**Kick-off memo: automatic winding machine for toroidal common mode chokes**

Choke factories still wind small ring cores by hand. They want an automatic single-station toroidal coil winding machine to stand in rows, with one operator minding several. We plan 100 a year. It is a mid-priced product: cost matters, but lost output matters more to these buyers.

**Work**
- Ferrite rings up to 25 mm across and 12 mm thick, with a 15 mm bore in the largest, tipped in loose.
- Enamelled copper wire of 0.25 to 1.5 mm, from 5 kg spools (160 mm flange, 160 mm high, 22 mm bore).
- Two separate windings, opposite each other, each of at least 10 turns of 1 mm wire in one layer on the largest ring.
- Wire pull up to 120 N. A finished choke weighs up to 50 g.
- All four leads trimmed and the winding height checked before the choke leaves.
- One such choke a minute, two shifts, 250 days a year.
- Ring size changed with hand tools.
- Up to 10 kg of finished chokes collected at the machine's side.

**Site**
- At most 1,700 mm wide, 700 mm deep, 2,000 mm high and 250 kg. One person rolls it into place, and it then stands firm.
- 220 V, 50 Hz, single phase, at most 1.0 kW; compressed air at 5 bar.
- Indoors, with enamel dust.

**Safety**
- Lockable isolation and an emergency stop, with no restart until reset.
- Nothing heavier than 0.5 kg may drop when power or air is cut.

**Making**
We are an ordinary special-machine builder with machining, sheet-metal, welding and assembly shops. Local suppliers offer castings, mouldings, extrusions, gears, springs, heat treatment, coatings and circuit boards, and we buy catalogue components freely.

# The design

**1. What the largest ring asks for**

Two 110° windings leave two 70° gaps to hold the ring by. Wire of 1 mm is about 1.07 mm over its enamel. At the bore it lies on a 7 mm radius, where 110° is 13.4 mm long, so 12 turns fit. A turn round the 5 × 12 mm section takes about 37 mm of wire. Twelve turns need 450 mm plus leads.

The load cases are 120 N of wire pull, a 50 g choke to carry, and 20 turns a minute. Over two shifts that is 20 × 60 × 16 × 250 = 4.8 million turns a year.

**2. A hook through the bore, not a shuttle**

A shuttle ring would have to be opened, closed round each core and loaded with wire twice per choke. A hook puts little more than a 3 mm needle through the bore, and the wire is pushed in straight from the spool.

- The hook pulls the wire's tail down through the bore.
- A swinging arm with a grooved roller, the flyer, carries the tail round the outside and over the top again.
- The ring turns one pitch.

The stroke is 500 mm. It takes the needle's throat 475 mm below the ring, so nearly the whole tail is drawn out straight.

**3. Driving the hook**

An air cylinder would need its pressure reset for each wire, and could not shorten its stroke as the tail gets shorter. A screw of 20 mm lead would need 5,000 rpm for the speed wanted. A 400 W servo with a 3:1 belt stage and a 20-tooth, 5 mm pitch pulley gives:

- speed: 1,000 rpm × 100 mm = 1.67 m/s
- pull: 1.27 N m × 3 × 0.9 / 0.0159 m = 215 N, against 120 N

The carriage runs on a wiped 15 mm rail under the table. A polyurethane buffer stands 1 mm past each end of travel.

The needle is hardened O1 tool steel. About 2.8 mm² remains beside its 1.7 mm throat, and the pull acts 1.4 mm off that section's centre. The stress is 43 MPa direct plus about 285 MPa bending, or 330 MPa, well under hardened tool steel's yield. Its fatigue life at the throat's root is still to be tested. The wire runs over a polished saddle, because an edge would strip the enamel.

**4. Holding a ring that must stay bare**

Rollers on the rim would run over the finished turns. Instead, a C45 anvil and a forked jaw grip the ring in its gaps, on 54° rubber pads.

- **Clamp force:** a 25 mm cylinder at 5 bar gives 245 N. The rocker's arms make it 245 × 30/46 = 160 N at the ring.
- **Tipping:** the wire pulls 1.3 mm outside the pads' edge, so 120 × 1.3 = 160 N mm tips the ring and 160 × 5.7 = 910 N mm holds it.
- **Anvil:** beside the rocker's slot about 15 × 5 mm of steel is left. (160 × 40 + 120 × 46) / 63 mm³ = 190 MPa, a little over half of C45's yield.

The clamp turns on a hollow spindle, since hook and tail must pass through it. Its tubes, of 12.7 mm bore, leave 2.4 mm on each side of the 7.9 mm rod for the hanging wire. A stepper with a 4:1 belt gives 1.2 × 4 × 0.95 = 4.6 N m. About 1 kg at 60 mm radius, brought to 360°/s in 0.05 s, needs 0.5 N m.

**5. Pushing, carrying and cutting the wire**

- **Feed:** two geared 30 mm polyurethane rollers. The motor gives 1.6 N m / 0.015 m = 108 N. The air slide presses with 86 N, so at a friction of 0.5 the two tyres pass about 86 N.
- **Roller opening:** 1.2 mm, which leaves 0.8 mm of tooth depth in mesh. Wire of 1.5 mm must therefore be driven in by the rollers when threading.
- **Flyer:** a 1.8 N m air vane at 26 mm radius carries up to 69 N. A lined bush takes the wire's side load, and a floating cross pin keeps it off the vane's bearings.
- **Cutter:** 1.5 mm copper needs about 1.77 mm² × 170 MPa = 300 N. A 32 mm cylinder gives 400 N.

**6. One stroke loads and unloads**

Lifter, winding axis and set-down stand 150 mm apart, and so do the two grippers. One 150 mm move brings a new ring in and takes the choke out. The right gripper has a 180° wrist: it turns the ring for the second winding and offers its leads to an air nipper.

- **Transfer:** 48 N at the rack. About 2.5 kg at 6 m/s² needs 15 N.
- **Lift:** 28 N at the rack. A spring of 15 to 26 N carries the 12 N bar, so the motor holds at most 14 N.

Three small valves ride on the lift bar, so one air tube and two leads flex instead of six tubes.

**7. Loose rings in, checked chokes out**

A stacked magazine would need the operator to line up every ring, so a vibrating bowl feeds a chute and track. Chokes leave on a belt, past a comb and a former for the leads, a press that flattens the turns, and two height probes.

This line overhangs the cabinet, which keeps the cabinet 900 mm wide. The beam weighs about 8 kg: 80 N × 160 mm at the table's edge puts 4 MPa in its 142 × 12 mm base.

**8. One plate as the reference**

Hook drive, spindle, bridge and wire head must share one line. The hook's mast, the spindle's housing, the bridge's column and the head's pedestal are screwed to a 12.7 mm steel table and doweled, with the holes reamed through both pieces after alignment. The table weighs 0.92 × 0.615 × 0.0127 m × 7,850 = 56 kg, on a welded frame of 38 mm tube.

**9. Power and stopping**

Our own board steps six drives and has 24 outputs and 20 inputs. Two stop buttons and the door switches act through a safety relay on two contactors, the servo's safe torque off and the air dump valve. The hook has a brake.

**Making 100 a year**

- Most brackets and plates: milled 6061 aluminium, with no tooling to pay off.
- Doors and screen box: laser-cut, folded and painted steel. The cabinet's panels stay flat.
- Shafts and rollers: turned. Pinions: C45, hobbed on their bores.
- Bowl: sand-cast A356, because milling its two-turn spiral would waste most of a large block. It has 4 mm walls, 1.5° draft and one core; only the seat and boss are machined.
- Pushers, comb, hook guide and tail trough: milled acetal, which spares the enamel and the rings' coat.
- Bought: motors, guides, bearings, belts, air units, sensors and electrics.

**Assembly and service**

1. Weld and paint the frame; fit the casters.
2. Lower in the wired backplate, then fit the table.
3. Fit the spindle and clamp; hang the hook drive and dowel it.
4. Add track, chute, bowl and set-down.
5. Set up the bridge and wire head; slide in the tail's trough from behind; put the hook in from above, where it is also changed.
6. Add beam, screen, front stop button, doors, panels, shelf and choke container; test earthing and the stop circuit.

Electrical units unscrew or unclip from the front. The whole backplate comes out only with the table off.

**Check against the brief**

- **Largest ring, 10 turns:** there is room for 12; winding them is to be tested.
- **Rings tipped in loose:** the bowl feeder is drawn for it; to be tested.
- **Rows, one operator for several:** not shown. The main switch and shelf are at the sides, so the gap between machines must be worked out, and the operator's rounds too.
- **Smaller rings, changed by hand tools:** not met yet. Anvil, jaw, fingers, nests, track, drop guide and probe arm are screwed on, but only the 25 mm set is designed. Sets for the smaller rings must be drawn and tested before release, the smallest first, to show what bore the needle and the wire still need.
- **Wire 0.25 to 1.5 mm:** not met at the fine end; the rest is to be tested. At 440 mm a free 1 mm wire would sag about 55 mm, and 0.25 mm wire would simply hang, so the tail is pushed out into a trough. The clamp sweeps a radius of 98 mm, so the trough's mouth is 112 mm from the hook and 154 mm from the wire guide. There 0.25 mm wire has sunk 55 × (154/440)⁴ × 16 = 13 mm, and the trough's floor lies 18 mm under the wire's line. Fine wire also bears only a few newtons, a small fraction of the servo's range. Before release the machine needs a pull sensor at the hook by which the servo keeps to a few newtons; its torque alone can't tell so little from the wiped rail's friction.
- **5 kg spool:** met; its 22 mm bore fits the 20.6 mm peg, and its 160 × 160 mm the hood, 186 mm wide inside and 200 mm high at the side.
- **120 N pull:** the drive meets it with 215 N at the hook; the needle's fatigue life is still open. One wrap round the ring, at a friction of 0.1, leaves 120 / e^(0.1 × 2π) = 64 N on the wire's start, which the rollers hold with 86 N; both frictions are to be tested.
- **50 g choke:** met; the fingers grip with 34 N, which at a friction of 0.1 holds 6.8 N against 0.5 N.
- **Leads trimmed, height checked:** provided, to be tested. The enamel stays on, so there is no electrical test.
- **One a minute:** to be tested. A turn takes about 1.5 s, so 20 turns take 30 s and wire feeding 5 s, leaving 25 s for handling.
- **Two shifts:** to be tested. The flyer's vane and slide and the hook's needle each work 4.8 million times a year, and are wear parts.
- **10 kg on the shelf:** tipping met, 100 N × 574 mm + 9 N × 370 mm = 61 N m with the load at the outer edge and the container's own weight, against about 800 N m. The chokes land near that edge, where the 1.5 mm sheet overhangs its brackets by 170 mm and sags about 7 mm under the full load. The brackets' rating is to be confirmed. The chokes fall about 220 mm from the chute, so a 400 × 300 × 120 mm container with a 10 mm foam pad stands there. They heap up against its outer wall: at a slope of 35° the heap reaches the rim with π/6 × 153² × 107 mm³ = 1.3 litres, or some 87 chokes of 15 cm³ each, at most 4.4 kg. The operator must therefore level them about once an hour, or they spill before 10 kg are collected; the slope is to be tested. The buyer must still be asked whether that will do; if not, the container must be deeper, and the valve plate above it moved.
- **Size:** met, about 1,500 × 630 × 1,784 mm with the mains cord; to be checked again with the guard and the moved screen box.
- **250 kg:** 202 to 219 kg by estimate without the guard; to be weighed with it.
- **Rolled by one person, stands firm:** casters with levelling feet; to be tested.
- **220 V, 1.0 kW:** to be measured. Ratings add up to 400 + 350 + 150 + 60 = 960 W before losses, but not all run at once.
- **5 bar air:** the air units' forces above assume all of it. The cutter needs 300 / 400 × 5 = 3.8 bar; what the service unit, valves and tubes lose must be measured.
- **Enamel dust:** wiped guides; to be tested.
- **Isolation, stop and reset:** met; the two-pole main switch takes a padlock, and the safety relay closes again only on the reset button. Locking the main switch off also cuts the 24 V that holds the air dump valve shut.
- **Nothing over 0.5 kg drops:** met by the hook's brake and the lift spring, which gives 15 N with the bar up against 12.5 N with a choke. Hook and carriage, under 1 kg, ask at most 10 N × 0.0159 m / 3 = 0.05 N m of the brake on a 1.27 N m motor. The clamp loses its force, so a stop may spoil the choke in work.
- **Price:** not costed.

Three more weak spots remain. The winding head is open, so a hand can reach the hook, the flyer and the blades as they work. Before release the machine must carry its own interlocked guard round the head, the wire's tail, the transfer and the belt's stations, with a roof that opens for changing the hook, within the 250 − 219 = 31 kg still free. The screen box with its stop button stands behind the belt, 520 mm in from the table's front edge. A second stop button therefore stands 85 mm in from that edge, within the operator's reach, and the guard must leave it outside. The screen box itself must still move to the guard's outside, within reach too. Of these changes only the second stop button is in the model yet: it has no guard, pull sensor or sets for the smaller rings, and its screen box still stands behind the belt. The steppers have no encoders, so a lost step shows only at the next homing, and the wire feed has none. Before release they need encoders, and the feed a wheel that measures the wire.

design.py (build123d, millimetres) builds the pieces and their assembly, and ends with product, the parts list, where each made piece names the folder of its shop programs. Its other words: bodies: what moves as one, the first standing still; joins: how the copies of a body hold; joints: a tree, each at 0 in the pose drawn; stops: copies that meet at the end of a range; loops: pins that close a linkage; couples: gears, screws, belts and cables; springs: their two ends; cables: drawn only; order: each copy with the way it comes from, and how far; show: about six seconds of the product at work; carries: the load of its use; yearly: how many are made in a year; spec: the ratings, loads, sizes and flows of such a product; drives: what moves each axis; tools: tool points with their payload; tolerances: datums, sizes and fits that matter, by piece. Part 1 of 8:

FILE: design.py
"""Single-station hook winder for toroidal common mode chokes."""

import math
from collections import defaultdict
from contextlib import contextmanager
from functools import cache
from types import SimpleNamespace as Sizes

from build123d import *


# ================================================================ Sizes

# ---- Cabinet
CAB = Sizes(w=900, d=600, foot=93)
TUBE = Sizes(side=38.1, wall=3, r=3)
TOP = 955  # the table's top face
TABLE = Sizes(t=12.7, over=10, back=5, screw_pitch=380)
UNDER = TOP - TABLE.t
FRAME_H = UNDER - CAB.foot
INNER_W, INNER_D = CAB.w - 2 * TUBE.side, CAB.d - 2 * TUBE.side
SKIN = Sizes(t=1.21, r=1.2, inset=8, screw_pitch=440)  # doors and panels
FLOOR = Sizes(t=1.52, lap=18, front=22, back=556, notch=6)
BACKPLATE = Sizes(w=800, t=2.28, inset=7, screw_pitch=580)
VENT = Sizes(y=300, z=760, low_z=230, rows=7, pitch=10, length=60, width=5)
INLET = Sizes(y=500, mains_z=800, air_z=330, cord=46)
ISOLATOR = Sizes(y=420, plate=64, t=3, body=40, depth=50, holes=52, knob=26)
DOOR = Sizes(depth=20, gap=4, sill=3, play=0.8, pivot=10, eye=8.2, pull_x=57, pull_z=381)
DOOR_W, DOOR_H = (INNER_W - 3 * DOOR.gap) / 2, FRAME_H - 2 * TUBE.side - 2 * DOOR.sill - DOOR.play
DOOR_SLOT = Sizes(start=67, w=110, h=24, cord=3)  # in the right door's lower edge
PIVOT = Sizes(collar=14, spigot=8, length=6)
CATCH = Sizes(x=40, w=50, start=22, end=38, h=20, nose=7, screws=36)
PULL = Sizes(w=42, h=106, cut_w=34, cut_h=96, deep=14, rim=2, cap=7)
PAD = Sizes(w=128, d=72, t=7.94, x=70, y=40)
CASTER = Sizes(plate=(120, 68, 3), holes=(100, 52), wheel=72, width=26, hub=50, wheel_x=34, foot=58, foot_x=-33, lift=1)
CASTER_H = CAB.foot - PAD.t
SHELF = Sizes(length=535, y0=45, y1=466, top=783, t=1.52, r=1.6, lip=24, screws=(60, 330))
BRACKET = Sizes(arm=365, leg=266, w=22, arm_h=14, leg_t=24, strut=(255, 178), inset=12, screws=(36, 236))
TRAY = Sizes(w=370, d=280, h=70, rim=9, taper=7, wall=2.5, ribs=(-125, 0, 125), at=(134, 37), turn=-13)
BIN = Sizes(w=400, d=300, h=120, wall=3, pad=10, play=2)
WAYS = {"front": (700, 58), "right": (835, 110), "middle": (600, 440), "left": (300, 330), "beam": (770, 345), "junction": (835, 345), "screen": (835, 420), "stop": (440, 75)}  # cable holes
WAY_D = 32

# ---- Work
# The tooling is drawn for the largest ring. A smaller one has its own anvil, jaw, fingers, nests and track, which are changed by their screws.
CORE = Sizes(d=25, bore=15, t=12, z=1202, wound=28)
GAP = Sizes(at=100, w=54)  # the two bare arcs between the windings: the first one's middle from the clamp's line, and their width in degrees
WINDING = 110  # the arc of each winding, in degrees
WIRE_Z = CORE.z + 13.5  # the wire is fed in over the shut jaw
HOOK_X, HOOK_Y = 600, 260  # the hook's line

# ---- Motors and air units, to catalogue sizes
NEMA23 = Sizes(side=57, length=76, corner=5, square=47.14, pilot=38.1, boss=1.6, shaft=8, flat=3.5, out=25, flange=5)
NEMA17 = Sizes(side=42, length=34, corner=5, square=31, pilot=22, boss=2, shaft=5, flat=2, out=24, flange=0)
GEARED17 = Sizes(side=42, length=85, corner=5, square=31, pilot=22, boss=2, shaft=8, flat=3.5, out=20, flange=0)
SERVO = Sizes(side=60, length=150, corner=6, square=70 / math.sqrt(2), pilot=50, boss=3, shaft=14, flat=6, out=30, flange=7)
COMPACT20 = Sizes(side=36, length=42, bore=20, rod=10, square=25.5, bolt=4, plate=6, holes=16, feet=20, stroke=20)
COMPACT25 = Sizes(side=40, length=38, bore=25, rod=12, square=28, bolt=5, plate=6, holes=18, feet=16, stroke=15)
COMPACT32 = Sizes(side=48, length=35, bore=32, rod=16, square=34, bolt=5, plate=8, holes=20, feet=28, stroke=10)
PRESS20 = Sizes(side=36, length=86, bore=20, rod=10, square=25.5, out=14, tail=106, stroke=50)
PUSH = Sizes(length=66, w=24, h=15, bore=10, rods=10, plate=5, holes=15, up=2, feet=(6, 20), stroke=40)
PEN = Sizes(d=18, length=148, bore=16, nose=8, shoulder=9, stud=6.5, ports=(-8, -108), stroke=100)
SLIDE = Sizes(w=20, depth=25, length=45, table=7, bore=10, holes=(19, 37), back=(12, 33), stroke=10)
SLIDE16 = Sizes(w=25, depth=32, length=52, table=8, bore=16, rod=6, holes=(17, 39))
GRIP = Sizes(w=30.6, t=24, length=50, guide=(38, 12, 7.5), jaw=(5, 8, 13), shut=7.45, stroke=3, holes=(3.5, 9.5), feet=(22, 28))
WRIST = Sizes(side=34, low=45, high=77, hub=16, swing=180, torque=0.16)
NIPPER = Sizes(x=682, reach=15, z=CORE.z + 7.5, side=24, head=28, length=84, blade=12, pivot=(20, 3), opening=15, torque=12)
VANE = Sizes(d=50, length=40, pilot=16, shaft=8, out=18, cross=(14, 3.5), holes=43, swing=250, torque=1.8)
ELBOW = Sizes(high=7, out=11)
SWITCH = Sizes(side=18, length=28, h=12, holes=9, gap=1.5)  # it senses on one long side, and its lead leaves the other
REED = Sizes(w=8, length=22, h=6, screw=7)
EYE = Sizes(w=18, t=10, h=30, holes=22, lens=5, sight=5)  # lens and holes lie so far to either side of its middle
VALVE = Sizes(length=60, t=18, holes=24)
BEARINGS = {"6001": (12, 28, 8, 17.1), "6805": (25, 37, 7, 28.8), "688": (8, 16, 5, 10.4), "686": (6, 13, 5, 8.1)}
RIVET_NUTS = {4: (6, 11), 5: (7, 12), 6: (9, 14)}  # hole and length
CLINCH_NUTS = {3: (4.2, 6.3, 1.5), 4: (5.4, 7.9, 2)}  # hole, body and height
KEYS = {12: (4, 2.5), 14: (5, 3)}  # DIN 6885: by the shaft's diameter, the key's width and its depth in the shaft
KEY_LENGTH = 14
AIR_BAR = 5
PRESS_FIT = 0.02  # a dowel's hole is reamed so much under size
BOND = 0.1  # the play of a seat that is filled with retaining compound
BELT_TAKE_UP = 4  # the length of the slots by which the timing belts are tensioned

# ---- Hook drive, under the table
HOOK = Sizes(travel=500, above=10, tip=CORE.z + 18, carriage_z=856, rod=7.938, socket=8, flat=3.3, cone=8, pull=120)
NEEDLE = Sizes(d=3, length=52, seat=12, point=22, tip=-1.2, throat=9, root=0.6, slot=1.7, slant=35, saddle=2.2, notch=0.6)
MAST = Sizes(face=50, t=19.05, y0=-90, w=127, bottom=293, screws=(-83, -14, 18), dowels=(-70, 31))
RAIL15 = Sizes(w=15, h=15, length=580, pitch=60, top=28, block=(34, 61), holes=(26, 26), z=615)
CARRIAGE = Sizes(h=44, t=11, side=20, leg=11, heel=18, reach=48.5)
HOLDER = Sizes(w=20, foot=30, nose=9, screws=10, gap=11)
BELT_CLAMP = Sizes(t=8, teeth=4, groove=(18, 3.2, 2.2), screws=27)
HTD5 = Sizes(pitch=5, small=20, large=60, width=15, face=19, back=2, rim=0.57)
HOOK_BELT = Sizes(y=-55, x=30.5, top=912.5, bottom=318.5)
SERVO_REACH = 146.5  # centres of the 500 mm belt
SERVO_PLATE = Sizes(t=8, y0=-18, h=72, screws=(10, 36))
CARTRIDGE = Sizes(flange=58, t=8, d=36, length=24, holes=47)
HOOK_SHAFT = Sizes(d=12, flat=5.5, collar=16)
HOOK_SWITCHES = (332, 842, 899)  # lower limit, home, upper limit
BUFFER = Sizes(d=16, length=25, stud=(5, 8), out=10, y=-28, gap=1)  # its axis stands so far out from the mast, and its face so far past the travel
BUFFER_BLOCK = Sizes(length=25, h=18, dowel=5, screw=18)

# ---- Index spindle and clamp
INDEX = Sizes(pose=100, start=50, travel=120, load=80, first=75)
HOUSING = Sizes(flange=76, t=6, d=48, length=19, holes=62)
SPINDLE = Sizes(d=25, bore=13, flange=44, t=6, length=62, thread=10, flat=11.9, pilot=3, screws=33, nut=9)
HTD3 = Sizes(pitch=3, small=18, large=72, width=9, face=13, back=1.5, rim=0.38, z=924)
INDEX_MOTOR = (289, 476)
MOTOR_PLATE = Sizes(w=110, d=70, t=6.35, holes=(88, 44), window=62)
CRANK = Sizes(t=15, hub=23, z=TOP + HOUSING.t + 1 + SPINDLE.t)
RISER = Sizes(r0=40, r1=56, w=26, screws=16, slot=38)
ANVIL = Sizes(r=13, t=5, neck=12, waist=(30, 7.5), slot=37, screws=(50, 17))
JAW = Sizes(t=4, shank=7, screws=(39, 48), pad=2, squeeze=0.15)
ROCKER = Sizes(t=8, play=0.2, x=46, z=-34, half=6, head=(35, 53), tail=76, end=85, pin=4, opening=14, over=0.5)  # heights are from the ring's middle
CLEVIS = Sizes(length=26, w=16, t=4, ear=10, pin=17)
TAIL = Sizes(d=19.05, bore=12.7, mouth=17, top=CORE.z - 60, lower=15.875, seat=12, end=712)

# ---- Bridge and transfer
BRIDGE = Sizes(x=601, y=HOOK_Y + 88, z=1327, left=-134, right=127, low=-9, high=77, step=(75, 63), t=12, corner=26, window=(-79, 38), motor=44)
COLUMN = Sizes(t=20, x0=505, x1=640, shoulder=1250, neck=(548, 570), top=(517, 1426), feet=(535, 610), dowels=(517, 626), screws=(558, (1345, 1378)))
UPRIGHT = Sizes(x=686, t=16, base=60, head=25, top=1390, screws=(1350, 1378))
NIPPER_PLATE = Sizes(t=6.35, screws=(-42, -22, 10, 30), edge=7)
RAIL12 = Sizes(w=12, h=8, length=250, pitch=25, top=13, block=(27, 45.4), holes=(20, 20), x=-5)
TRANSFER = Sizes(pose=-10, travel=150)  # the carriage's middle from the hook; the grippers are one travel apart
X_GEAR = Sizes(teeth=34, width=8.5, hub=20, hub_h=11)
X_RACK = Sizes(length=184, w=11, h=12, screws=44)
SADDLE = Sizes(w=84, t=20, low=-15, high=29)
LIFT = Sizes(travel=30, y=-55, rods=60, rod=8, rod_length=66, seat=6, depth=47, h=30, screws=31, bush=(15, 24))
LIFT_SPRING = Sizes(wire=1, d=11.5, coils=24, free=105, fitted=64, seat=(12, 1))  # 15 N with the bar up and 26 N with it down, against 12 N of weight
Z_GEAR = Sizes(teeth=18, width=10, hub=14, hub_h=10, z=51)
Z_RACK = Sizes(d=15.875, length=184, way=17, spigot=10, seat=13, flat=4.3, gaps=(-4, 14))
Z_PLATE = Sizes(w=44, t=8, y=-36, screws=24)
LIFT_BAR = Sizes(left=-135, right=95, h=32, t=16, gap=3, windows=94, window=20, grip_z=-41)
FINGER = Sizes(t=4, w=8, start=0.5, length=40, step=0.5, relief=1.5, pad_h=9)  # they open to 29.9 for a wound ring, and shut to 23.9
MODULE, BACKLASH = 1, 0.08
TOOTH = math.pi * MODULE

# ---- Wire head: u runs from the hook to the rollers, v along the shafts
HEAD = Sizes(turn=-40, z=1168, t=12, lobe=(125, 138, -112))
FEED = Sizes(u=100, roller=30, roller_w=8, rim=24, hub=16, hub_h=8, shaft=8, flat=3.5, collar=10, gear_v=6, gear_w=6, teeth=30, lift=1.2)
WIRE_D = 1
FEED_Z = WIRE_Z - WIRE_D / 2 - HEAD.z - FEED.roller / 2  # the wire lies on the lower tyre
FEED_BLOCK = Sizes(v0=-52, v1=-22, left=-18, step=18, right=59, high=46, low=34, shoulder=2)
PINCH_BLOCK = Sizes(left=-16, right=19, below=14, above=16)
MOUNT = Sizes(w=42, v0=-90, length=37.5, high=53, window=20, cover=(30, 40, 2.28), cover_holes=(22, 30))
COUPLING = Sizes(d=20, length=25, v=-79)
WALL = Sizes(u0=29, u1=78, v=-68, t=8, high=72, feet=(36, 54, 71))
CUTTER_U = 54
BLADE = Sizes(t=3, flange=4, length=19, h=32, back=15, screws=11, root=5, bevel=45)
NOZZLE = Sizes(d=5, length=27, bore=1.8, funnel=4.2, slope=30, u=63, holder=16, holder_u=28, screws=8)
WIRE_GUIDE = Sizes(u=42, t=8, w=14, pin=(4, 12), gap=2, out=6, screws=7)
HOOK_GUIDE = Sizes(t=10, bore=8.1, slot=4.2, reach=7.5, rim=6)
FLYER = Sizes(skew=-15, u=3, r=26, park=232, v=-36, t=8, hub=9, end=5, pin=6)  # it is skewed, so that its roller passes beside the start lead
FLYER_ROLLER = Sizes(d=13, root=10, w=8)
FLYER_SHAFT = Sizes(d=16, length=44, spigot=10, flat=4.3, socket=(8.5, 10), pin=(3, 14))
FLYER_BLOCK = Sizes(w=28, v=-47, length=20, high=54, bush=18, screws=16)
FLYER_BRACKET = Sizes(v=-81, t=8, half=28, slide_u=44, foot=6, reach=43)
ENTRY = Sizes(u0=124, u1=224, t=10, low=2, high=68, screw_u=144, first=150, pitch=12, dips=(0.15, 0.4), eccentric=0.5, drop=220)
EYELET = Sizes(d=20, root=16, w=8, boss=8)
WIRE_POST = Sizes(x=634, y=137, w=16, t=10, top=1370, foot=20, foot_h=10, screws=(1350, 1362))
WIRE_ARM = Sizes(t=6.35, pulleys=((580, 1358), (667, 1369), (760, 1306)))
TROUGH = Sizes(start=112, end=480, w=40, wall=5, floor=12, side=24, drop=18, post=300, post_w=40, post_t=12, screws=24)  # its ends and its post lie so far past the hook
PEDESTAL = Sizes(x=642, t=14, y0=64, y1=150, foot=(610, 669, 16, 158), foot_t=16, screws=(88, 116), dowels=(102, 142))
WEB = Sizes(y=84, t=10, w=64, top=1115, window=(8, 34, 79, 117), holes=(40, (55, 85, 115)))

# ---- Bowl feeder, chute and track
BOWL = Sizes(x=97, r=97, grow=24, rise=34, turns=2, wall=4, track=27, z=1210, droop=(38, 60, 33), spout=127, side=16, draft=1.5, boss=(60, 14, 16), parting=116, ledge=5)
BOWL_Y = HOOK_Y + BOWL.r + BOWL.turns * BOWL.grow - BOWL.wall - BOWL.track / 2
STAND = Sizes(side=226, t=9.53, top=1044, post=20.637, posts=(110, 204))
FEET = Sizes(d=36, h=28, circle=130)
DRIVE = Sizes(base=192, base_h=37, spigot=10, cover=172, cover_h=94, top=164, top_t=12, gland=(-45, 58))
LEAF = Sizes(r=62, w=20, t=1.9, lean=15, block=(22, 24), count=3, clamp=3.04)
MAGNET = Sizes(w=56, d=44, h=66, gap=1, ears=68)
CHUTE = Sizes(x=226, z=1233, gap=4, slope=40, r=70, level=1138, end=378, bed=8, side=17, t=1.52, stand=(319, 378, 7), screws=(50, 100), stand_screws=(134, 145), eye=22)
# The channel passes rings of up to 27 x 13, for the ferrite's tolerance and its coat; the lifter is one gripper pitch from the hook.
TRACK = Sizes(z=1085, t=12, floor=5, h=18.3, w=44, channel=27.2, x0=290, x1=500, y0=146, y1=292, tab=(538, 190), start=378.5, end=470, drop=397, lifter=HOOK_X - TRANSFER.travel)
TRACK_POSTS = ((336, 161), (487, 161), (345, 262))
POST_D = 23.812
NEST = Sizes(d=20, flange=2, h=8, thread=5, pilots=(14.2, 11.5), lead=2)  # a pilot for the bare bore, and one for the wound
NOSE_WASHER = Sizes(d=20, bore=10.5, t=2)  # ISO 7089 M10: it sets the choke's nest lower, for the turns under the ring
PUSHER = Sizes(flange=4, w=22, tongue=6, h=8.7, low=6, back=3, core=57, choke=34, choke_tip=23)
DROP = Sizes(length=37, well=30, h=63, screws=36, eye=30)
SENSOR_BAR = Sizes(x0=420, x1=622, y=178, t=14, h=26, post=612, screws=(435, 520))

# ---- Set-down, beam and stations
SET_DOWN = Sizes(left=-110, pocket=15, right=16, back=48, posts=((-45, 0), (-45, 35)))
BEAM = Sizes(x0=816, x1=1123, y0=158, y1=300, t=12, post=17.462, post_h=57, posts=((827, 1078), (168, 290)), screws=((848, 890), (180, 278)))
DECK = Sizes(x0=780, x1=1320, x2=1358, y0=158, y1=304, y2=232, t=12, z=TOP + BEAM.t + BEAM.post_h)
DECK_TOP = DECK.z + DECK.t
BELT = Sizes(tail=778, head=1300, z=1090.5, roller=20, w=26, t=1, gap=31.75, bed=15.875, stub=6, screws=(830, 970, 1110, 1250))
SIDE = Sizes(t=8, low=-14, high=19.5, legs=(800, 1050, 1275), leg=28, pad=23, play=1.5, eye=(40, 15.5))
GATES = (800, 871)
GATE_FINGER = Sizes(w=16, t=6, top=1112, blade=6, tip=HOOK_Y - 18)
FORMER = Sizes(x=1043, riser=24, w=48, t=8, top=1110, blade=7, gap=CORE.wound + 1)  # its stroke ends a millimetre clear of the wound ring
COMB = Sizes(x=818, x0=801, x1=865, t=10, top=1186, slide=1180, tip=1118, thick=26, arch=CORE.wound + 1, prong=7, bridge=10)
PRESS = Sizes(x=1164, w=42, t=10, top=1176, arm=136, arm_t=12, pad=(26, 8.5))
PROBE = Sizes(x=1235, low=(59, 1136), high=(47, 1238), t=10, slide=1195, arm_t=8, pins=20, pin=(3, 35), head=4)
STAND_SLOT = (0, 10)  # the press and the probes are set lower for a smaller ring
EXIT = Sizes(x=1313, z=1084, slope=42, length=158, floor=105, w=36, h=27, wing=4, skirt=6, tongue=16, t=1.21, r=1.3, foot=(4.76, 4.8, 30, 30))
EXIT_POST = Sizes(x=1381, w=12, t=9.53, top=1155, head=20, finger=4.76)
VALVE_PLATE = Sizes(x=1036, w=55, h=122, t=6.35)  # it ends above the choke bin

# ---- Screen box
SCREEN = Sizes(at=(853, 510, 1392), turn=5, tilt=10, w=204, h=150, cut=(192, 138), glass=(154, 88), bezel=5, body=30)
BOX = Sizes(w=232, low=-144, high=95, depth=85, t=1.52, r=1.5, lid=16, post=(-12, 42), conduit=(32, 42), lamp=(78, 40), stiffener=(210, 72, 3.04))
CONDUIT = Sizes(d=22, drop=17, reach=24)
STUD_H = 12
BUTTONS = Sizes(z=-114, pitch=48, x=2, hole=22.3, depth=36)
STOP_BOX = Sizes(side=68, h=54, t=3, feet=(92, 20), screws=80)
LEGEND_T = 1
SCREEN_POST = Sizes(d=25.4, block=50, block_h=24, dowels=17)
LAMP = Sizes(d=45, foot=56, knuckle=52, neck=96, stem=12, tiers=(62, 40, 108))

# ---- Electrics on the backplate: x, z and width, height, depth
UNITS = {"Mains filter": (600, 800, 50, 85, 40), "Logic supply": (130, 620, 97, 159, 30), "Stepper supply": (290, 620, 115, 215, 30),
         "Servo drive": (450, 620, 42, 160, 135), "Bowl controller": (580, 620, 70, 130, 90), "Air service unit": (130, 250, 120, 140, 60),
         "Input module": (730, 470, 150, 80, 40)}
STEPPER_DRIVES = Sizes(x=(100, 160, 220, 280, 340), z=425, size=(34, 118, 75))
MANIFOLD = Sizes(x=420, z=240, stations=13, pitch=19, h=60, depth=49)
DIN = Sizes(x=290, z=800, length=380, w=35, h=7.5)
DIN_UNITS = {"Breaker": (36, 82, 70), "Contactor": (45, 80, 85), "Safety relay": (45, 100, 110), "Terminals": (110, 48, 42)}
DIN_ROW = (("Breaker", -155), ("Contactor", 85), ("Contactor", 132), ("Safety relay", -110), ("Terminals", 0))
BOARD = Sizes(x=530, z=430, w=170, h=110, t=1.6, holes=(160, 54), rows=100, standoff=8, plug=8, bays=(-53.5, 0, 53.5), inset=7, pitch=3.81)
BOARD_PLUGS = {"supply": [(-78, 32)], "bus": [(-78, -28), (-78, -23)], "drives": [(78, y) for y in (30, 22, 14, -16, -24, 38)]}  # where the leads meet the plugs
# The ways of the output and input plugs, eight to a bay; after them each plug has 24 V, and an input plug ground too.
OUTPUTS = ["CLAMP", "LIFTER", "CORE_PUSH", "LOWERER", "CHOKE_PUSH", "GRIP_L", "GRIP_R", "PINCH", "FLYER", "CUTTER", "GATE1", "GATE2", "FORMER", "COMB", "PRESS", "PROBES",
           "LAMP1", "LAMP2", "LAMP3", "BOWL", "SERVO_EN", "FLYER_SLIDE", "WRIST", "NIPPER"]
INPUTS = ["HOOK_LOW", "HOOK_HOME", "HOOK_HIGH", "INDEX_HOME", "X_HOME", "Z_HOME", "CHUTE_FULL", "CORE_READY", "WIRE", "SPARE1", "SPARE2", "SPARE3", "SERVO_ALARM", "STOPPED",
          "START", "PAUSE", "SPARE4", "MODE", "FLYER_HOME", "FLYER_OVER"]
TENSIONER = Sizes(x=571.5, y=118.7, eye=24, h=60, hole=13)
SPOOL = Sizes(x=430, y=200, flange=160, h=160, bore=22, peg=120, peg_d=20.637)
HOOD = Sizes(d=190, wall=2, side=200, h=290, neck=16, tube=6)

# ================================================================ Placing, screwing and order of assembly

UP, DOWN, LEFT, RIGHT, FRONT, BACK = map(Vector, ((0, 0, 1), (0, 0, -1), (-1, 0, 0), (1, 0, 0), (0, -1, 0), (0, 1, 0)))
CAP, BUTTON, FLUSH, GRUB = "ISO4762", "ISO7380", "ISO10642", "ISO4026"
PITCH = {2.5: 0.45, 3: 0.5, 4: 0.7, 5: 0.8, 6: 1, 8: 1.25, 10: 1}  # M10 is the fine nose thread of the pen cylinders
CLEAR = {3: 3.4, 4: 4.5, 5: 5.5, 6: 6.6, 8: 9}
HEAD_D = {2.5: 4.5, 3: 5.5, 4: 7, 5: 8.5, 6: 10, 8: 13}
LENGTHS = (3, 4, 5, 6, 8, 10, 12, 16, 20, 25, 30, 35, 40, 45, 50, 55, 60)
SCREW_NAME = {CAP: "Cap screw", BUTTON: "Button screw", FLUSH: "Flush screw", GRUB: "Set screw"}

PLACES, HOLES, BODIES = defaultdict(list), defaultdict(dict), defaultdict(list, frame=[])
SCREWS, DOWELS, THIN, PORTS, REEDS = {}, {}, {}, {}, {}
JOINS, JOINTS, DRIVES, COUPLES, STOPS = [], [], [], [], []
STEPS = [[]]


def sin(degrees):
    return math.sin(math.radians(degrees))


def cos(degrees):
    return math.cos(math.radians(degrees))


def tan(degrees):
    return math.tan(math.radians(degrees))


def listed(v):
    return [round(c, 4) + 0.0 for c in v]


def aimed(point, way, x=None):
    """A place whose z runs along way."""
    return Location(Plane(origin=point, x_dir=x, z_dir=way))


def spot(at, *point):
    return (at * Pos(*point)).position


def along(at, way):
    return spot(at, *way) - at.position


def spread(centre, *spans):
    """A pair, or the corners of a rectangle, about a centre."""
    points = [Vector(centre)]
    for span in spans:
        points = [p + Vector(span) * side for p in points for side in (-0.5, 0.5)]
    return points


def ring(d, count, z=0, start=0):
    return [Vector(d / 2 * cos(start + 360 * k / count), d / 2 * sin(start + 360 * k / count), z) for k in range(count)]


def square(side, z=0):
    return spread((0, 0, z), (side, 0, 0), (0, side, 0))


def new(piece, at, body):
    PLACES[piece].append(at)
    copy = Sizes(piece=piece, at=at, body=body, name=f"{piece}-{len(PLACES[piece])}")
    BODIES[body].append(copy.name)
    return copy


def way_in(way, travel):
    """A travel is a length along way, or that length and further straight moves."""
    if isinstance(travel, tuple):
        return {"path": [listed(way * travel[0]), *map(listed, travel[1:])]}
    return {"from": listed(way), "travel": travel}


def run_in(copies, way, length):
    """How far a screw or pin comes from; one that goes up into the table comes from below the frame's rails."""
    below_table = way.Z < -0.9 and all(UNDER - TUBE.side < c.at.position.Z < UNDER + 1 for c in copies)
    return length + (50 if below_table else 2)


def step(copies, way, travel=40):
    STEPS[-1].append({"put": [c.name for c in copies], **way_in(way, travel)})


def put(piece, at, body="frame", way=UP, travel=40):
    """Sets one copy in its place; it comes from way, in its own coordinates."""
    copy = new(piece, at, body)
    step([copy], along(at, way), travel)
    return copy


def wound(piece, at):
    copy = new(piece, at, "frame")
    STEPS[-1].append({"put": [copy.name], "in_place": "wound"})
    return copy


@contextmanager
def group(name, way, travel=60):
    """What is put inside is built on the bench, and then comes from way as one."""
    STEPS.append([])
    yield
    steps = STEPS.pop()
    STEPS[-1] += [{"group": name, "steps": steps}, {"put": ["@" + name], **way_in(way, travel)}]


def join(a, b, how):
    JOINS.append([a.name, b.name, how])


def drill(copy, at, kind, d, **sizes):
    """Notes a hole for the copy's piece, in that piece's own coordinates."""
    own = copy.at.inverse() * at
    point, way = own.position, along(own, UP)
    HOLES[copy.piece].setdefault((*(round(c, 2) + 0.0 for c in (*point, *way)), kind), Sizes(point=point, way=way, kind=kind, d=d, **sizes))


def screw(kind, d, length, at, body):
    piece = f"{SCREW_NAME[kind]} M{d}x{length}"
    SCREWS[piece] = (kind, d, length)
    return new(piece, at, body)


def stop_screw(d, length, base, point, way):
    """A cap screw whose head is an end stop."""
    at = base.at * aimed(point, way)
    drill(base, at, "tap", d, bite=length)
    step([screw(CAP, d, length, at, base.body)], along(at, UP), length + 2)


def thin_walled(*copies, t=None):
    """These are too thin to tap. Their nuts are set now: rivet nuts in tubes, and clinch nuts behind sheet of thickness t."""
    for copy in copies:
        THIN[copy.name] = (STEPS[-1], len(STEPS[-1]), t)


def nuts(d, base, places):
    """Sets the nuts in a thin wall, and gives the length of screw that they take."""
    steps, index, t = THIN[base.name]
    copies = [new(f"Clinch nut M{d}", at * aimed((0, 0, -t), DOWN), base.body) if t else new(f"Rivet nut M{d}", at, base.body) for at in places]
    for at, nut in zip(places, copies):
        drill(base, at, "nut", d, bore=(CLINCH_NUTS if t else RIVET_NUTS)[d][0], wall=t or TUBE.wall)
        join(nut, base, "press" if t else "crimp")
    bite = t + CLINCH_NUTS[d][2] if t else RIVET_NUTS[d][1] - 3
    steps.insert(index, {"put": [c.name for c in copies], **way_in(along(copies[0].at, UP), bite + 5)})
    return bite


def screws(d, part, base, points, way, grip, kind=CAP, sunk=False, bite=None, also=(), on=None, travel=None, slot=None, span=(-BELT_TAKE_UP / 2, BELT_TAKE_UP / 2)):
    """Screws through part into base. The points lie on the joint's face, and way looks toward the heads; slot is the way that part can be shifted, and span how far."""
    on = on or part.at
    places, seat, copies = [on * aimed(point, way) for point in points], grip - (d + 0.4) * sunk, []
    if base.name in THIN:
        bite = nuts(d, base, places)
    length = next(n for n in LENGTHS if n >= seat + (bite or 1.4 * d) - 1e-6)
    for at in places:
        copies.append(screw(kind, d, length, at * Pos(0, 0, seat), base.body))
        drill(part, at, "slot" if slot else "clear", d, grip=grip, seat=seat, flush=kind == FLUSH, slot=slot, span=span)
        for between in also:
            drill(between, at, "clear", d, grip=seat, seat=seat, flush=False)
        if base.name not in THIN:
            drill(base, at, "tap", d, bite=length - seat)
    step(copies, along(on, way), travel or run_in(copies, along(on, way), length))


def mount(piece, at, base, d, points, way, grip, room=40, **how):
    """A piece that is screwed onto base."""
    copy = put(piece, at, base.body, way, room)
    screws(d, copy, base, points, way, grip, **how)
    return copy


def stand(piece, at, base, d, points, way, grip, **how):
    """A tapped piece, held by screws that come through base."""
    copy = put(piece, at, base.body, -way)
    screws(d, base, copy, points, way, grip, on=at, **how)
    return copy


def bolts(d, part, sheet, points, way, grip, t):
    """Screws through part and a sheet of thickness t, into nuts."""
    length = next(n for n in LENGTHS if n >= grip + t + d)
    places = [part.at * aimed(point, way) for point in points]
    for at in places:
        drill(part, at, "clear", d, grip=grip, seat=grip, flush=False)
        drill(sheet, at * Pos(0, 0, -t), "clear", d, grip=t, seat=t, flush=False)
    step([screw(CAP, d, length, at * Pos(0, 0, grip), sheet.body) for at in places], along(part.at, way), length + 2)
    step([new(f"Nut M{d}", at * aimed((0, 0, -t), DOWN), sheet.body) for at in places], -along(part.at, way), 10)


def set_screw(d, hub, centre, way, tip, rim, length, travel=None):
    """A set screw in a hub; it bears on the shaft at tip from the centre."""
    at = hub.at * aimed(centre, way)
    drill(hub, at, "cross", d, tip=tip, rim=rim)
    step([screw(GRUB, d, length, at * Pos(0, 0, tip + length), hub.body)], along(at, UP), travel or rim + 2)


def dowel(d, length, at, seat):
    """A pin that is pressed into seat, from below its own origin."""
    DOWELS[f"Dowel {d}x{length}"] = (d, length)
    pin = new(f"Dowel {d}x{length}", at, seat.body)
    step([pin], along(at, DOWN), run_in([pin], along(at, DOWN), length))
    join(pin, seat, "press")


def dowels(d, length, part, base, points, way, out, on=None):
    """Pins that locate part on base. The points lie on the joint's face; the pins are pressed into base from way, and stand so far out of it."""
    for at in ((on or part.at) * aimed(point, way) for point in points):
        drill(base, at, "pin", d - PRESS_FIT, deep=length - out)
        if part:
            drill(part, at * Rot(180, 0, 0), "pin", d + PRESS_FIT, deep=out)
        dowel(d, length, at * aimed((0, 0, out), DOWN), base)


def key(d, shaft, z):
    """A parallel key, pressed into the -x side of a shaft."""
    width, depth = KEYS[d]
    join(put(f"Key {width}", shaft.at * aimed((depth - d / 2, 0, z), LEFT, UP), shaft.body, travel=6), shaft, "press")


def joint(name, kind, on, at, limits=None, axis=UP, **more):
    JOINTS.append({"name": name, "type": kind, "on": on, "moves": name, "at": listed(at.position), "axis": listed(along(at, axis)), **more})
    if limits:
        JOINTS[-1]["range"] = list(limits)


def drive(name, fixed, moving, rated, peak, speed, **more):
    DRIVES.append({"joint": name, "by": [fixed.name, moving.name], "rated": round(rated, 2), "peak": round(peak, 2), "speed": round(speed), **more})


def couple(follower, driver, a, b, **how):
    COUPLES.append({"follows": follower, "drive": driver, "between": [a.name, b.name], **how})


def unit(fixed, moving, at, on, body, way=DOWN, shift=Location(), travel=40):
    """The fixed and the moving part of a bought unit."""
    pair = new(fixed, at, on), new(moving, at * shift, body)
    step(pair, along(at, way), travel)
    return pair


def bearing(size, at, housing, body, way, travel=12):
    outer, inner = unit(f"Outer ring {size}", f"Inner ring {size}", at, housing.body, body, way, travel=travel)
    join(outer, housing, "press")
    return inner


def elbows(name, body, points, way, outlet):
    """Two throttling push-in elbows in the M5 ports of an air unit."""
    places = [body.at * aimed(p, way, outlet) for p in points]
    for at in places:
        drill(body, at, "tap", 5, bite=3.5)
    step([new("Air elbow", at, body.body) for at in places], along(body.at, way), 8)
    PORTS[name] = (body.body, places)


def position_switch(name, body, point, way, lead):
    """The switch that reports the ends of an air unit's stroke; its cable leaves toward lead."""
    REEDS[name] = mount("Position switch", body.at * aimed(point, way, lead), body, 3, [(-REED.screw, 0, 0)], UP, REED.h, room=8, bite=4)


def air_slide(name, body, rod, bore, limits, axis=UP, pulls=0):
    """A cylinder's joint and drive; it is rated at half its thrust. One that works by pulling names its rod's diameter."""
    thrust = AIR_BAR / 10 * math.pi * (bore ** 2 - pulls ** 2) / 4
    joint(name, "slide", body.body, body.at, limits, axis)
    drive(name, body, rod, thrust / 2, thrust, 300)


def gripper(name, at, base, way, wrist=False):
    """An open parallel air gripper with its two fingers, screwed to base from way. With a wrist, its head turns half round."""
    with group(name, along(at, way)):
        body = new("Wrist body" if wrist else "Gripper body", at, base.body)
        heads = [new("Wrist head", at, "wrist")] if wrist else []
        head = heads[0] if wrist else body
        jaws = [new("Wrist jaw" if wrist else "Gripper jaw", at * Rot(0, 0, turn) * Pos(GRIP.shut + GRIP.stroke, 0, 0), f"{name} jaw {k + 1}") for k, turn in enumerate((0, 180))]
        step([body, *heads, *jaws], UP)
        if wrist:
            joint("wrist", "hinge", base.body, at, (0, WRIST.swing), DOWN)
            drive("wrist", body, head, WRIST.torque / 2, WRIST.torque, 720)
            elbows("wrist", body, [(-WRIST.side / 2, 0, z) for z in (-70, -56)], LEFT, way)
            position_switch("wrist", body, (0, 0, -WRIST.high), DOWN, way)
        for jaw in jaws:
            joint(jaw.body, "slide", head.body, jaw.at, (-GRIP.stroke, 0), RIGHT)
            drive(jaw.body, head, jaw, 34, 45, 60)
            mount("Gripper finger", jaw.at * Pos(GRIP.jaw[0], 0, 0), jaw, 3, [(0, 0, z) for z in GRIP.holes], RIGHT, FINGER.t, kind=BUTTON, bite=4)
        elbows(name, body, [(-GRIP.w / 2, 0, z) for z in (-38, -20)], LEFT, way)
        position_switch(name, body, (GRIP.w / 2, 0, -36), RIGHT, way)
    screws(3, body, base, spread(Vector(0, 0, -GRIP.feet[1]) - way * GRIP.t / 2, (GRIP.feet[0], 0, 0)), way, GRIP.t)


def compact_ports(c):
    return [(0, -c.side / 2, z) for z in (-8, -24)]


def slide_ports(s):
    return [(s.w / 2, s.depth - 6, z) for z in (12, 36)]


SLIDE_SWITCH = ((-SLIDE.w / 2, SLIDE.depth / 2, SLIDE.length / 2), LEFT, UP)


def pulley_d(belt, teeth):
    return teeth * belt.pitch / math.pi


# ---------------------------------------------------------------- Cabinet: MIG-welded tube frame

HALF = TUBE.side / 2
LOW_RAIL, HIGH_RAIL = CAB.foot + HALF, UNDER - HALF
SHELF_UNDER = SHELF.top - SHELF.t
legs = {(x, y): put("Leg", Pos(x, y, CAB.foot)) for x in (HALF, CAB.w - HALF) for y in (HALF, CAB.d - HALF)}


def rail(piece, x, y, z, turn, way):
    copy = new(piece, Pos(x, y, z) * Rot(*turn), "frame")
    step([copy], way, 60)
    for (leg_x, leg_y), leg in legs.items():
        if x == leg_x or y == leg_y:
            join(copy, leg, "weld")
    return copy


front_rails = [rail("Front rail", CAB.w / 2, HALF, LOW_RAIL, (0, 0, 0), FRONT)]
rear_rails = [rail("Rear rail", CAB.w / 2, CAB.d - HALF, z, (0, 0, 0), BACK) for z in (LOW_RAIL, HIGH_RAIL)]
SIDES = ((HALF, -90, LEFT), (CAB.w - HALF, 90, RIGHT))
low_sides = [rail("Low side rail", x, CAB.d / 2, LOW_RAIL, (0, 0, turn), way) for x, turn, way in SIDES]
floor = put("Floor", Pos(CAB.w / 2, 0, CAB.foot + TUBE.side), travel=FRAME_H)
for tube in (*low_sides, front_rails[0]):
    join(floor, tube, "weld")
front_rails.append(rail("Front rail", CAB.w / 2, HALF, HIGH_RAIL, (0, 180, 0), FRONT))
high_sides = [rail("High side rail", x, CAB.d / 2, HIGH_RAIL, (0, 0, turn), way) for x, turn, way in SIDES]
shelf_rails = [rail("Shelf rail", CAB.w - HALF, CAB.d / 2, SHELF_UNDER - drop, (0, 0, 90), RIGHT) for drop in BRACKET.screws]
pads = []
for (x, y), leg in legs.items():
    left, near = x < CAB.w / 2, y < CAB.d / 2
    pads.append(put("Caster pad", Pos(PAD.x if left else CAB.w - PAD.x, PAD.y if near else CAB.d - PAD.y, CASTER_H) * Rot(0, 0, 0 if left else 180), way=DOWN))
    join(pads[-1], leg, "weld")
    join(pads[-1], (front_rails if near else rear_rails)[0], "weld")
casters = []
for pad in pads:
    casters.append([new(piece, pad.at, "frame") for piece in ("Caster fork", "Caster tyre", "Levelling foot")])
    step(casters[-1], DOWN)
    screws(6, casters[-1][0], pad, spread((0, 0, 0), (CASTER.holes[0], 0, 0), (0, CASTER.holes[1], 0)), DOWN, CASTER.plate[2], bite=6)
thin_walled(*front_rails, *rear_rails, *low_sides, *high_sides, *shelf_rails)


def earth_stud(sheet, at):
    stud = put("Earth stud", at, sheet.body, travel=45)
    join(stud, sheet, "weld")
    return stud


# ---------------------------------------------------------------- Electrics and valves, on their backplate

PLATE_Y = CAB.d - TUBE.side - BACKPLATE.t
electrics = {}


def on_backplate(x, z):
    return aimed((x, PLATE_Y, z), FRONT, RIGHT)


with group("electrics", FRONT, (3.2, UP * 900)):
    backplate = put("Backplate", on_backplate(CAB.w / 2, CAB.foot + FRAME_H / 2) * Pos(0, 0, -BACKPLATE.t))
    thin_walled(backplate, t=BACKPLATE.t)
    for piece, (x, z, w, h, depth) in UNITS.items():
        electrics[piece] = mount(piece, on_backplate(x, z), backplate, 4, spread((0, 0, 0), (0, h + 12, 0)), UP, 3)
    stepper_drives = [mount("Stepper drive", on_backplate(x, STEPPER_DRIVES.z), backplate, 4, spread((0, 0, 0), (0, STEPPER_DRIVES.size[1] + 12, 0)), UP, 3) for x in STEPPER_DRIVES.x]
    MANIFOLD_W = MANIFOLD.stations * MANIFOLD.pitch
    manifold = mount("Valve manifold", on_backplate(MANIFOLD.x, MANIFOLD.z), backplate, 4, spread((0, 0, 0), (MANIFOLD_W + 12, 0, 0)), UP, 3)
    din_rail = mount("DIN rail", on_backplate(DIN.x, DIN.z), backplate, 4, spread((0, 0, 0), (DIN.length - 20, 0, 0)), UP, 1, kind=BUTTON)
    on_rail = []
    for piece, x in DIN_ROW:
        on_rail.append(put(piece, din_rail.at * Pos(x, 0, DIN.h), travel=12))
        join(on_rail[-1], din_rail, "snap")
    BOARD_HOLES = [p for span in BOARD.holes for p in spread((0, 0, 0), (span, 0, 0), (0, BOARD.rows, 0))]
    BOARD_AT = on_backplate(BOARD.x, BOARD.z) * Pos(0, 0, BOARD.standoff)
    standoffs = [new("Standoff", BOARD_AT * Pos(p) * Pos(0, 0, -BOARD.standoff), "frame") for p in BOARD_HOLES]
    step(standoffs, FRONT, 10)
    nuts(3, backplate, [standoff.at for standoff in standoffs])
    board = put("Motion board", BOARD_AT)
    for standoff, p in zip(standoffs, BOARD_HOLES):
        screws(3, board, standoff, [p], UP, BOARD.t, bite=4)
for tube, z in zip(rear_rails, (LOW_RAIL, HIGH_RAIL)):
    screws(5, backplate, tube, spread((CAB.w / 2, CAB.d - TUBE.side, z), (BACKPLATE.screw_pitch, 0, 0)), FRONT, BACKPLATE.t, on=Location(), travel=(14, DOWN * 45))
peg = stand("Spool peg", Pos(SPOOL.x, SPOOL.y, CAB.foot + TUBE.side + FLOOR.t), floor, 6, [(0, 0, 0)], DOWN, FLOOR.t)
spool = put("Wire spool", peg.at, travel=SPOOL.peg + 5)
join(spool, floor, "rests")

# ---------------------------------------------------------------- Table

table = put("Table", Pos(0, 0, UNDER))
for tube in high_sides:
    screws(6, table, tube, spread((0, 0, HALF), (TABLE.screw_pitch, 0, 0)), UP, TABLE.t, kind=FLUSH, on=tube.at)
earth_studs = [earth_stud(table, aimed((200, 380, UNDER), DOWN)), earth_stud(floor, Pos(200, 380, CAB.foot + TUBE.side + FLOOR.t))]
for x, y in WAYS.values():
    join(put("Cable bush", Pos(x, y, TOP), travel=20), table, "snap")

# ---------------------------------------------------------------- Index spindle

AXIS = Pos(HOOK_X, HOOK_Y, 0)
INDEX_AT = AXIS * Rot(0, 0, INDEX.pose)
INDEX_RATIO = HTD3.large / HTD3.small
index_housing = put("Index housing", AXIS * Pos(0, 0, TOP))
screws(5, index_housing, table, ring(HOUSING.holes, 4, start=45), UP, HOUSING.t, kind=BUTTON, bite=6)
dowels(5, 16, index_housing, table, ring(HOUSING.holes, 2), UP, HOUSING.t)
SPINDLE_Z, LOWER_RING_Z, RING_W = TOP + HOUSING.t, TOP - HOUSING.length, BEARINGS["6805"][2]
index_rings = [bearing("6805", AXIS * Pos(0, 0, LOWER_RING_Z), index_housing, "index", DOWN, 60)]
put("Index spacer", AXIS * Pos(0, 0, LOWER_RING_Z + RING_W), "index")  # the locknut's force passes through it, and not through the balls
index_rings.append(bearing("6805", AXIS * Pos(0, 0, SPINDLE_Z - RING_W), index_housing, "index", UP, 60))
spindle = put("Index spindle", INDEX_AT * Pos(0, 0, SPINDLE_Z), "index", travel=SPINDLE.length + 5)
for inner in index_rings:
    join(inner, spindle, "press")
index_wheel = put("Index pulley", INDEX_AT * Pos(0, 0, HTD3.z), "index", DOWN)
INDEX_HUB = 9
set_screw(4, index_wheel, (0, 0, 0), RIGHT, SPINDLE.flat, pulley_d(HTD3, HTD3.large) / 2, 10)
locknut = put("Locknut", index_wheel.at * Pos(0, 0, -HTD3.face / 2 - INDEX_HUB - SPINDLE.nut) * Rot(0, 0, 45), "index", DOWN, 15)
set_screw(4, locknut, (0, 0, SPINDLE.nut / 2), Vector(1, -1, 0).normalized(), SPINDLE.d / 2, 19, 6, travel=(20, DOWN * 60))
join(put("Lower tail tube", INDEX_AT * Pos(0, 0, TAIL.end), "index", DOWN, 20), spindle, "glue")
with group("index motor", DOWN, 120):
    motor_plate = put("Index motor plate", Pos(*INDEX_MOTOR, UNDER - MOTOR_PLATE.t))
    index_stator, index_rotor = unit("Stator 57", "Rotor 57", aimed((*INDEX_MOTOR, UNDER), DOWN, RIGHT), "frame", "index rotor")
    screws(4, index_stator, motor_plate, square(NEMA23.square), DOWN, NEMA23.flange, bite=5)
    index_pinion = put("Index motor pulley", Pos(*INDEX_MOTOR, HTD3.z), "index rotor", DOWN, 20)
    set_screw(3, index_pinion, (0, 0, 0), RIGHT, NEMA23.flat, pulley_d(HTD3, HTD3.small) / 2, 4)
INDEX_RUN = Vector(*INDEX_MOTOR) - Vector(HOOK_X, HOOK_Y)
screws(5, motor_plate, table, spread((0, 0, MOTOR_PLATE.t), (MOTOR_PLATE.holes[0], 0, 0), (0, MOTOR_PLATE.holes[1], 0)), DOWN, MOTOR_PLATE.t, slot=INDEX_RUN)
index_belt = wound("Index belt", aimed((HOOK_X, HOOK_Y, HTD3.z), UP, INDEX_RUN))
joint("index", "hinge", "frame", spindle.at, (INDEX.start - INDEX.pose, INDEX.start + INDEX.travel - INDEX.pose))
joint("index rotor", "hinge", "frame", index_pinion.at)
couple("index rotor", "index", index_pinion, index_wheel, belt=index_belt.name)
drive("index", index_stator, index_rotor, 1.2 * INDEX_RATIO * 0.95, 1.8 * INDEX_RATIO * 0.95, 360)

# The ring is held between the horns of an anvil and of a forked jaw, with 160 N, on pads that lie in the two gaps between its windings.
# The pads keep the steel off the first winding while the second is laid. The rocker's pivot lies low, so that the opening jaw draws back clear of the ring.
CLAMP_AT = INDEX_AT * Pos(0, 0, CORE.z)
ANVIL_TOP = -CORE.t / 2 - JAW.pad
ANVIL_LOW = ANVIL_TOP - ANVIL.t
JAW_LOW = CORE.t / 2 + JAW.pad - JAW.squeeze
RISER_R, RISER_H = (RISER.r0 + RISER.r1) / 2, CORE.z + ANVIL_LOW - CRANK.z - CRANK.t
CLEVIS_Z = ROCKER.z - CLEVIS.pin
JAW_PIVOT, JAW_LINK = (CLAMP_AT * aimed((x, 0, ROCKER.z), BACK) for x in (ROCKER.x, ROCKER.tail))
GAP_TURNS = [Rot(0, 0, GAP.at + turn) for turn in (0, 180)]
with group("index arm", UP):
    crank = put("Index crank", INDEX_AT * Pos(0, 0, CRANK.z), "index")
    riser = stand("Clamp riser", crank.at * Pos(RISER_R, 0, CRANK.t), crank, 5, spread((0, 0, 0), (0, RISER.screws, 0)), DOWN, CRANK.t)  # the heads are the home flag
    with group("clamp cylinder", along(INDEX_AT, RIGHT)):
        clamp, clamp_rod = unit("Clamp cylinder", "Clamp cylinder plate", CLAMP_AT * Pos(ROCKER.tail, 0, CLEVIS_Z - COMPACT25.plate - 1 - ROCKER.opening) * Rot(0, 0, 90), "index", "clamp",
                                shift=Pos(0, 0, ROCKER.opening))
        clevis = mount("Clamp clevis", CLAMP_AT * Pos(ROCKER.tail, 0, CLEVIS_Z), clamp_rod, 3, spread((0, 0, 0), (COMPACT25.holes, 0, 0)), UP, CLEVIS.t, bite=4)
        elbows("clamp", clamp, [(-COMPACT25.side / 2, y, z) for y, z in ((9, -9), (-9, -26))], LEFT, DOWN)
        position_switch("clamp", clamp, (COMPACT25.side / 2, 8, -COMPACT25.length / 2), RIGHT, DOWN)
    screws(4, riser, clamp, spread((0, COMPACT25.side / 2, -COMPACT25.length / 2), (COMPACT25.feet, 0, 0)), BACK, RISER.r1 - RISER.r0, on=clamp.at, bite=4)
    rocker = put("Jaw rocker", CLAMP_AT, "jaw", travel=60)
    dowel(ROCKER.pin, RISER.w, JAW_PIVOT * Pos(0, 0, -RISER.w / 2), riser)
    dowel(ROCKER.pin, CLEVIS.w, JAW_LINK * Pos(0, 0, -CLEVIS.w / 2), clevis)
    anvil = put("Anvil", CLAMP_AT * Pos(0, 0, ANVIL_LOW), "index", LEFT)
    screws(4, anvil, riser, spread((ANVIL.screws[0], 0, 0), (0, ANVIL.screws[1], 0)), UP, ANVIL.t)
    anvil_pads = [put("Anvil pad", CLAMP_AT * Pos(0, 0, ANVIL_TOP) * turn, "index") for turn in GAP_TURNS]
    for pad in anvil_pads:
        join(pad, anvil, "glue")
screws(4, crank, spindle, ring(SPINDLE.screws, 3, start=0), UP, CRANK.t, sunk=True, bite=5, travel=(24, along(INDEX_AT, LEFT) * 60))
put("Tail tube", crank.at * Pos(0, 0, SPINDLE.pilot), "index", travel=(CRANK.t, along(INDEX_AT, LEFT) * 60))
set_screw(4, crank, (0, 0, 9), LEFT, TAIL.d / 2, CRANK.hub, 10)
clamped_ring = put("Ring core", CLAMP_AT * Pos(0, 0, -CORE.t / 2), "index")
for pad in anvil_pads:
    join(clamped_ring, pad, "rests")  # the jaw clamps it there
with group("jaw", UP):
    core_jaw = put("Core jaw", CLAMP_AT * Pos(0, 0, JAW_LOW), "jaw")
    for turn in GAP_TURNS:
        join(put("Jaw pad", core_jaw.at * Pos(0, 0, -JAW.pad) * turn, "jaw", DOWN), core_jaw, "glue")
screws(4, core_jaw, rocker, [(x, 0, 0) for x in JAW.screws], UP, JAW.t)
air_slide("clamp", clamp, clamp_rod, COMPACT25.bore, (-ROCKER.opening, ROCKER.over))  # the stroke runs on past the ring, so that the air's whole force holds it
joint("jaw", "hinge", "index", JAW_PIVOT, [round(math.degrees(math.atan2(drop, ROCKER.tail - ROCKER.x)), 2) for drop in (-ROCKER.over, ROCKER.opening)])
LOOPS = [{"between": ["jaw", "clamp"], "type": "slot", "at": listed(JAW_LINK.position), "axis": listed(along(JAW_LINK, UP)), "along": listed(along(INDEX_AT, RIGHT))}]

# ---------------------------------------------------------------- Hook drive

MAST_BACK = MAST.face + MAST.t
SWITCH_HOLES = spread((0, -8, 0), (SWITCH.holes, 0, 0))
SWITCH_OFF = SWITCH.gap + SWITCH.side / 2  # from a switch's middle to what it senses
HOOK_PITCH_D = pulley_d(HTD5, HTD5.small)
HOOK_RATIO = HTD5.large / HTD5.small
STRAND = HOOK_BELT.y + HOOK_PITCH_D / 2 - HTD5.rim  # the toothed side of the clamped strand
STAGE_X = MAST_BACK + CARTRIDGE.t + 2 + HTD5.face / 2
CARRIAGE_X = MAST.face - RAIL15.top
SHAFT_START, SHAFT_SHOULDER, SHAFT_END = HOOK_BELT.x - HTD5.face / 2, MAST_BACK - CARTRIDGE.length, STAGE_X + HTD5.face / 2


def across_mast(x, y, z, turn=UP):
    return AXIS * aimed((x, y, z), RIGHT, turn)
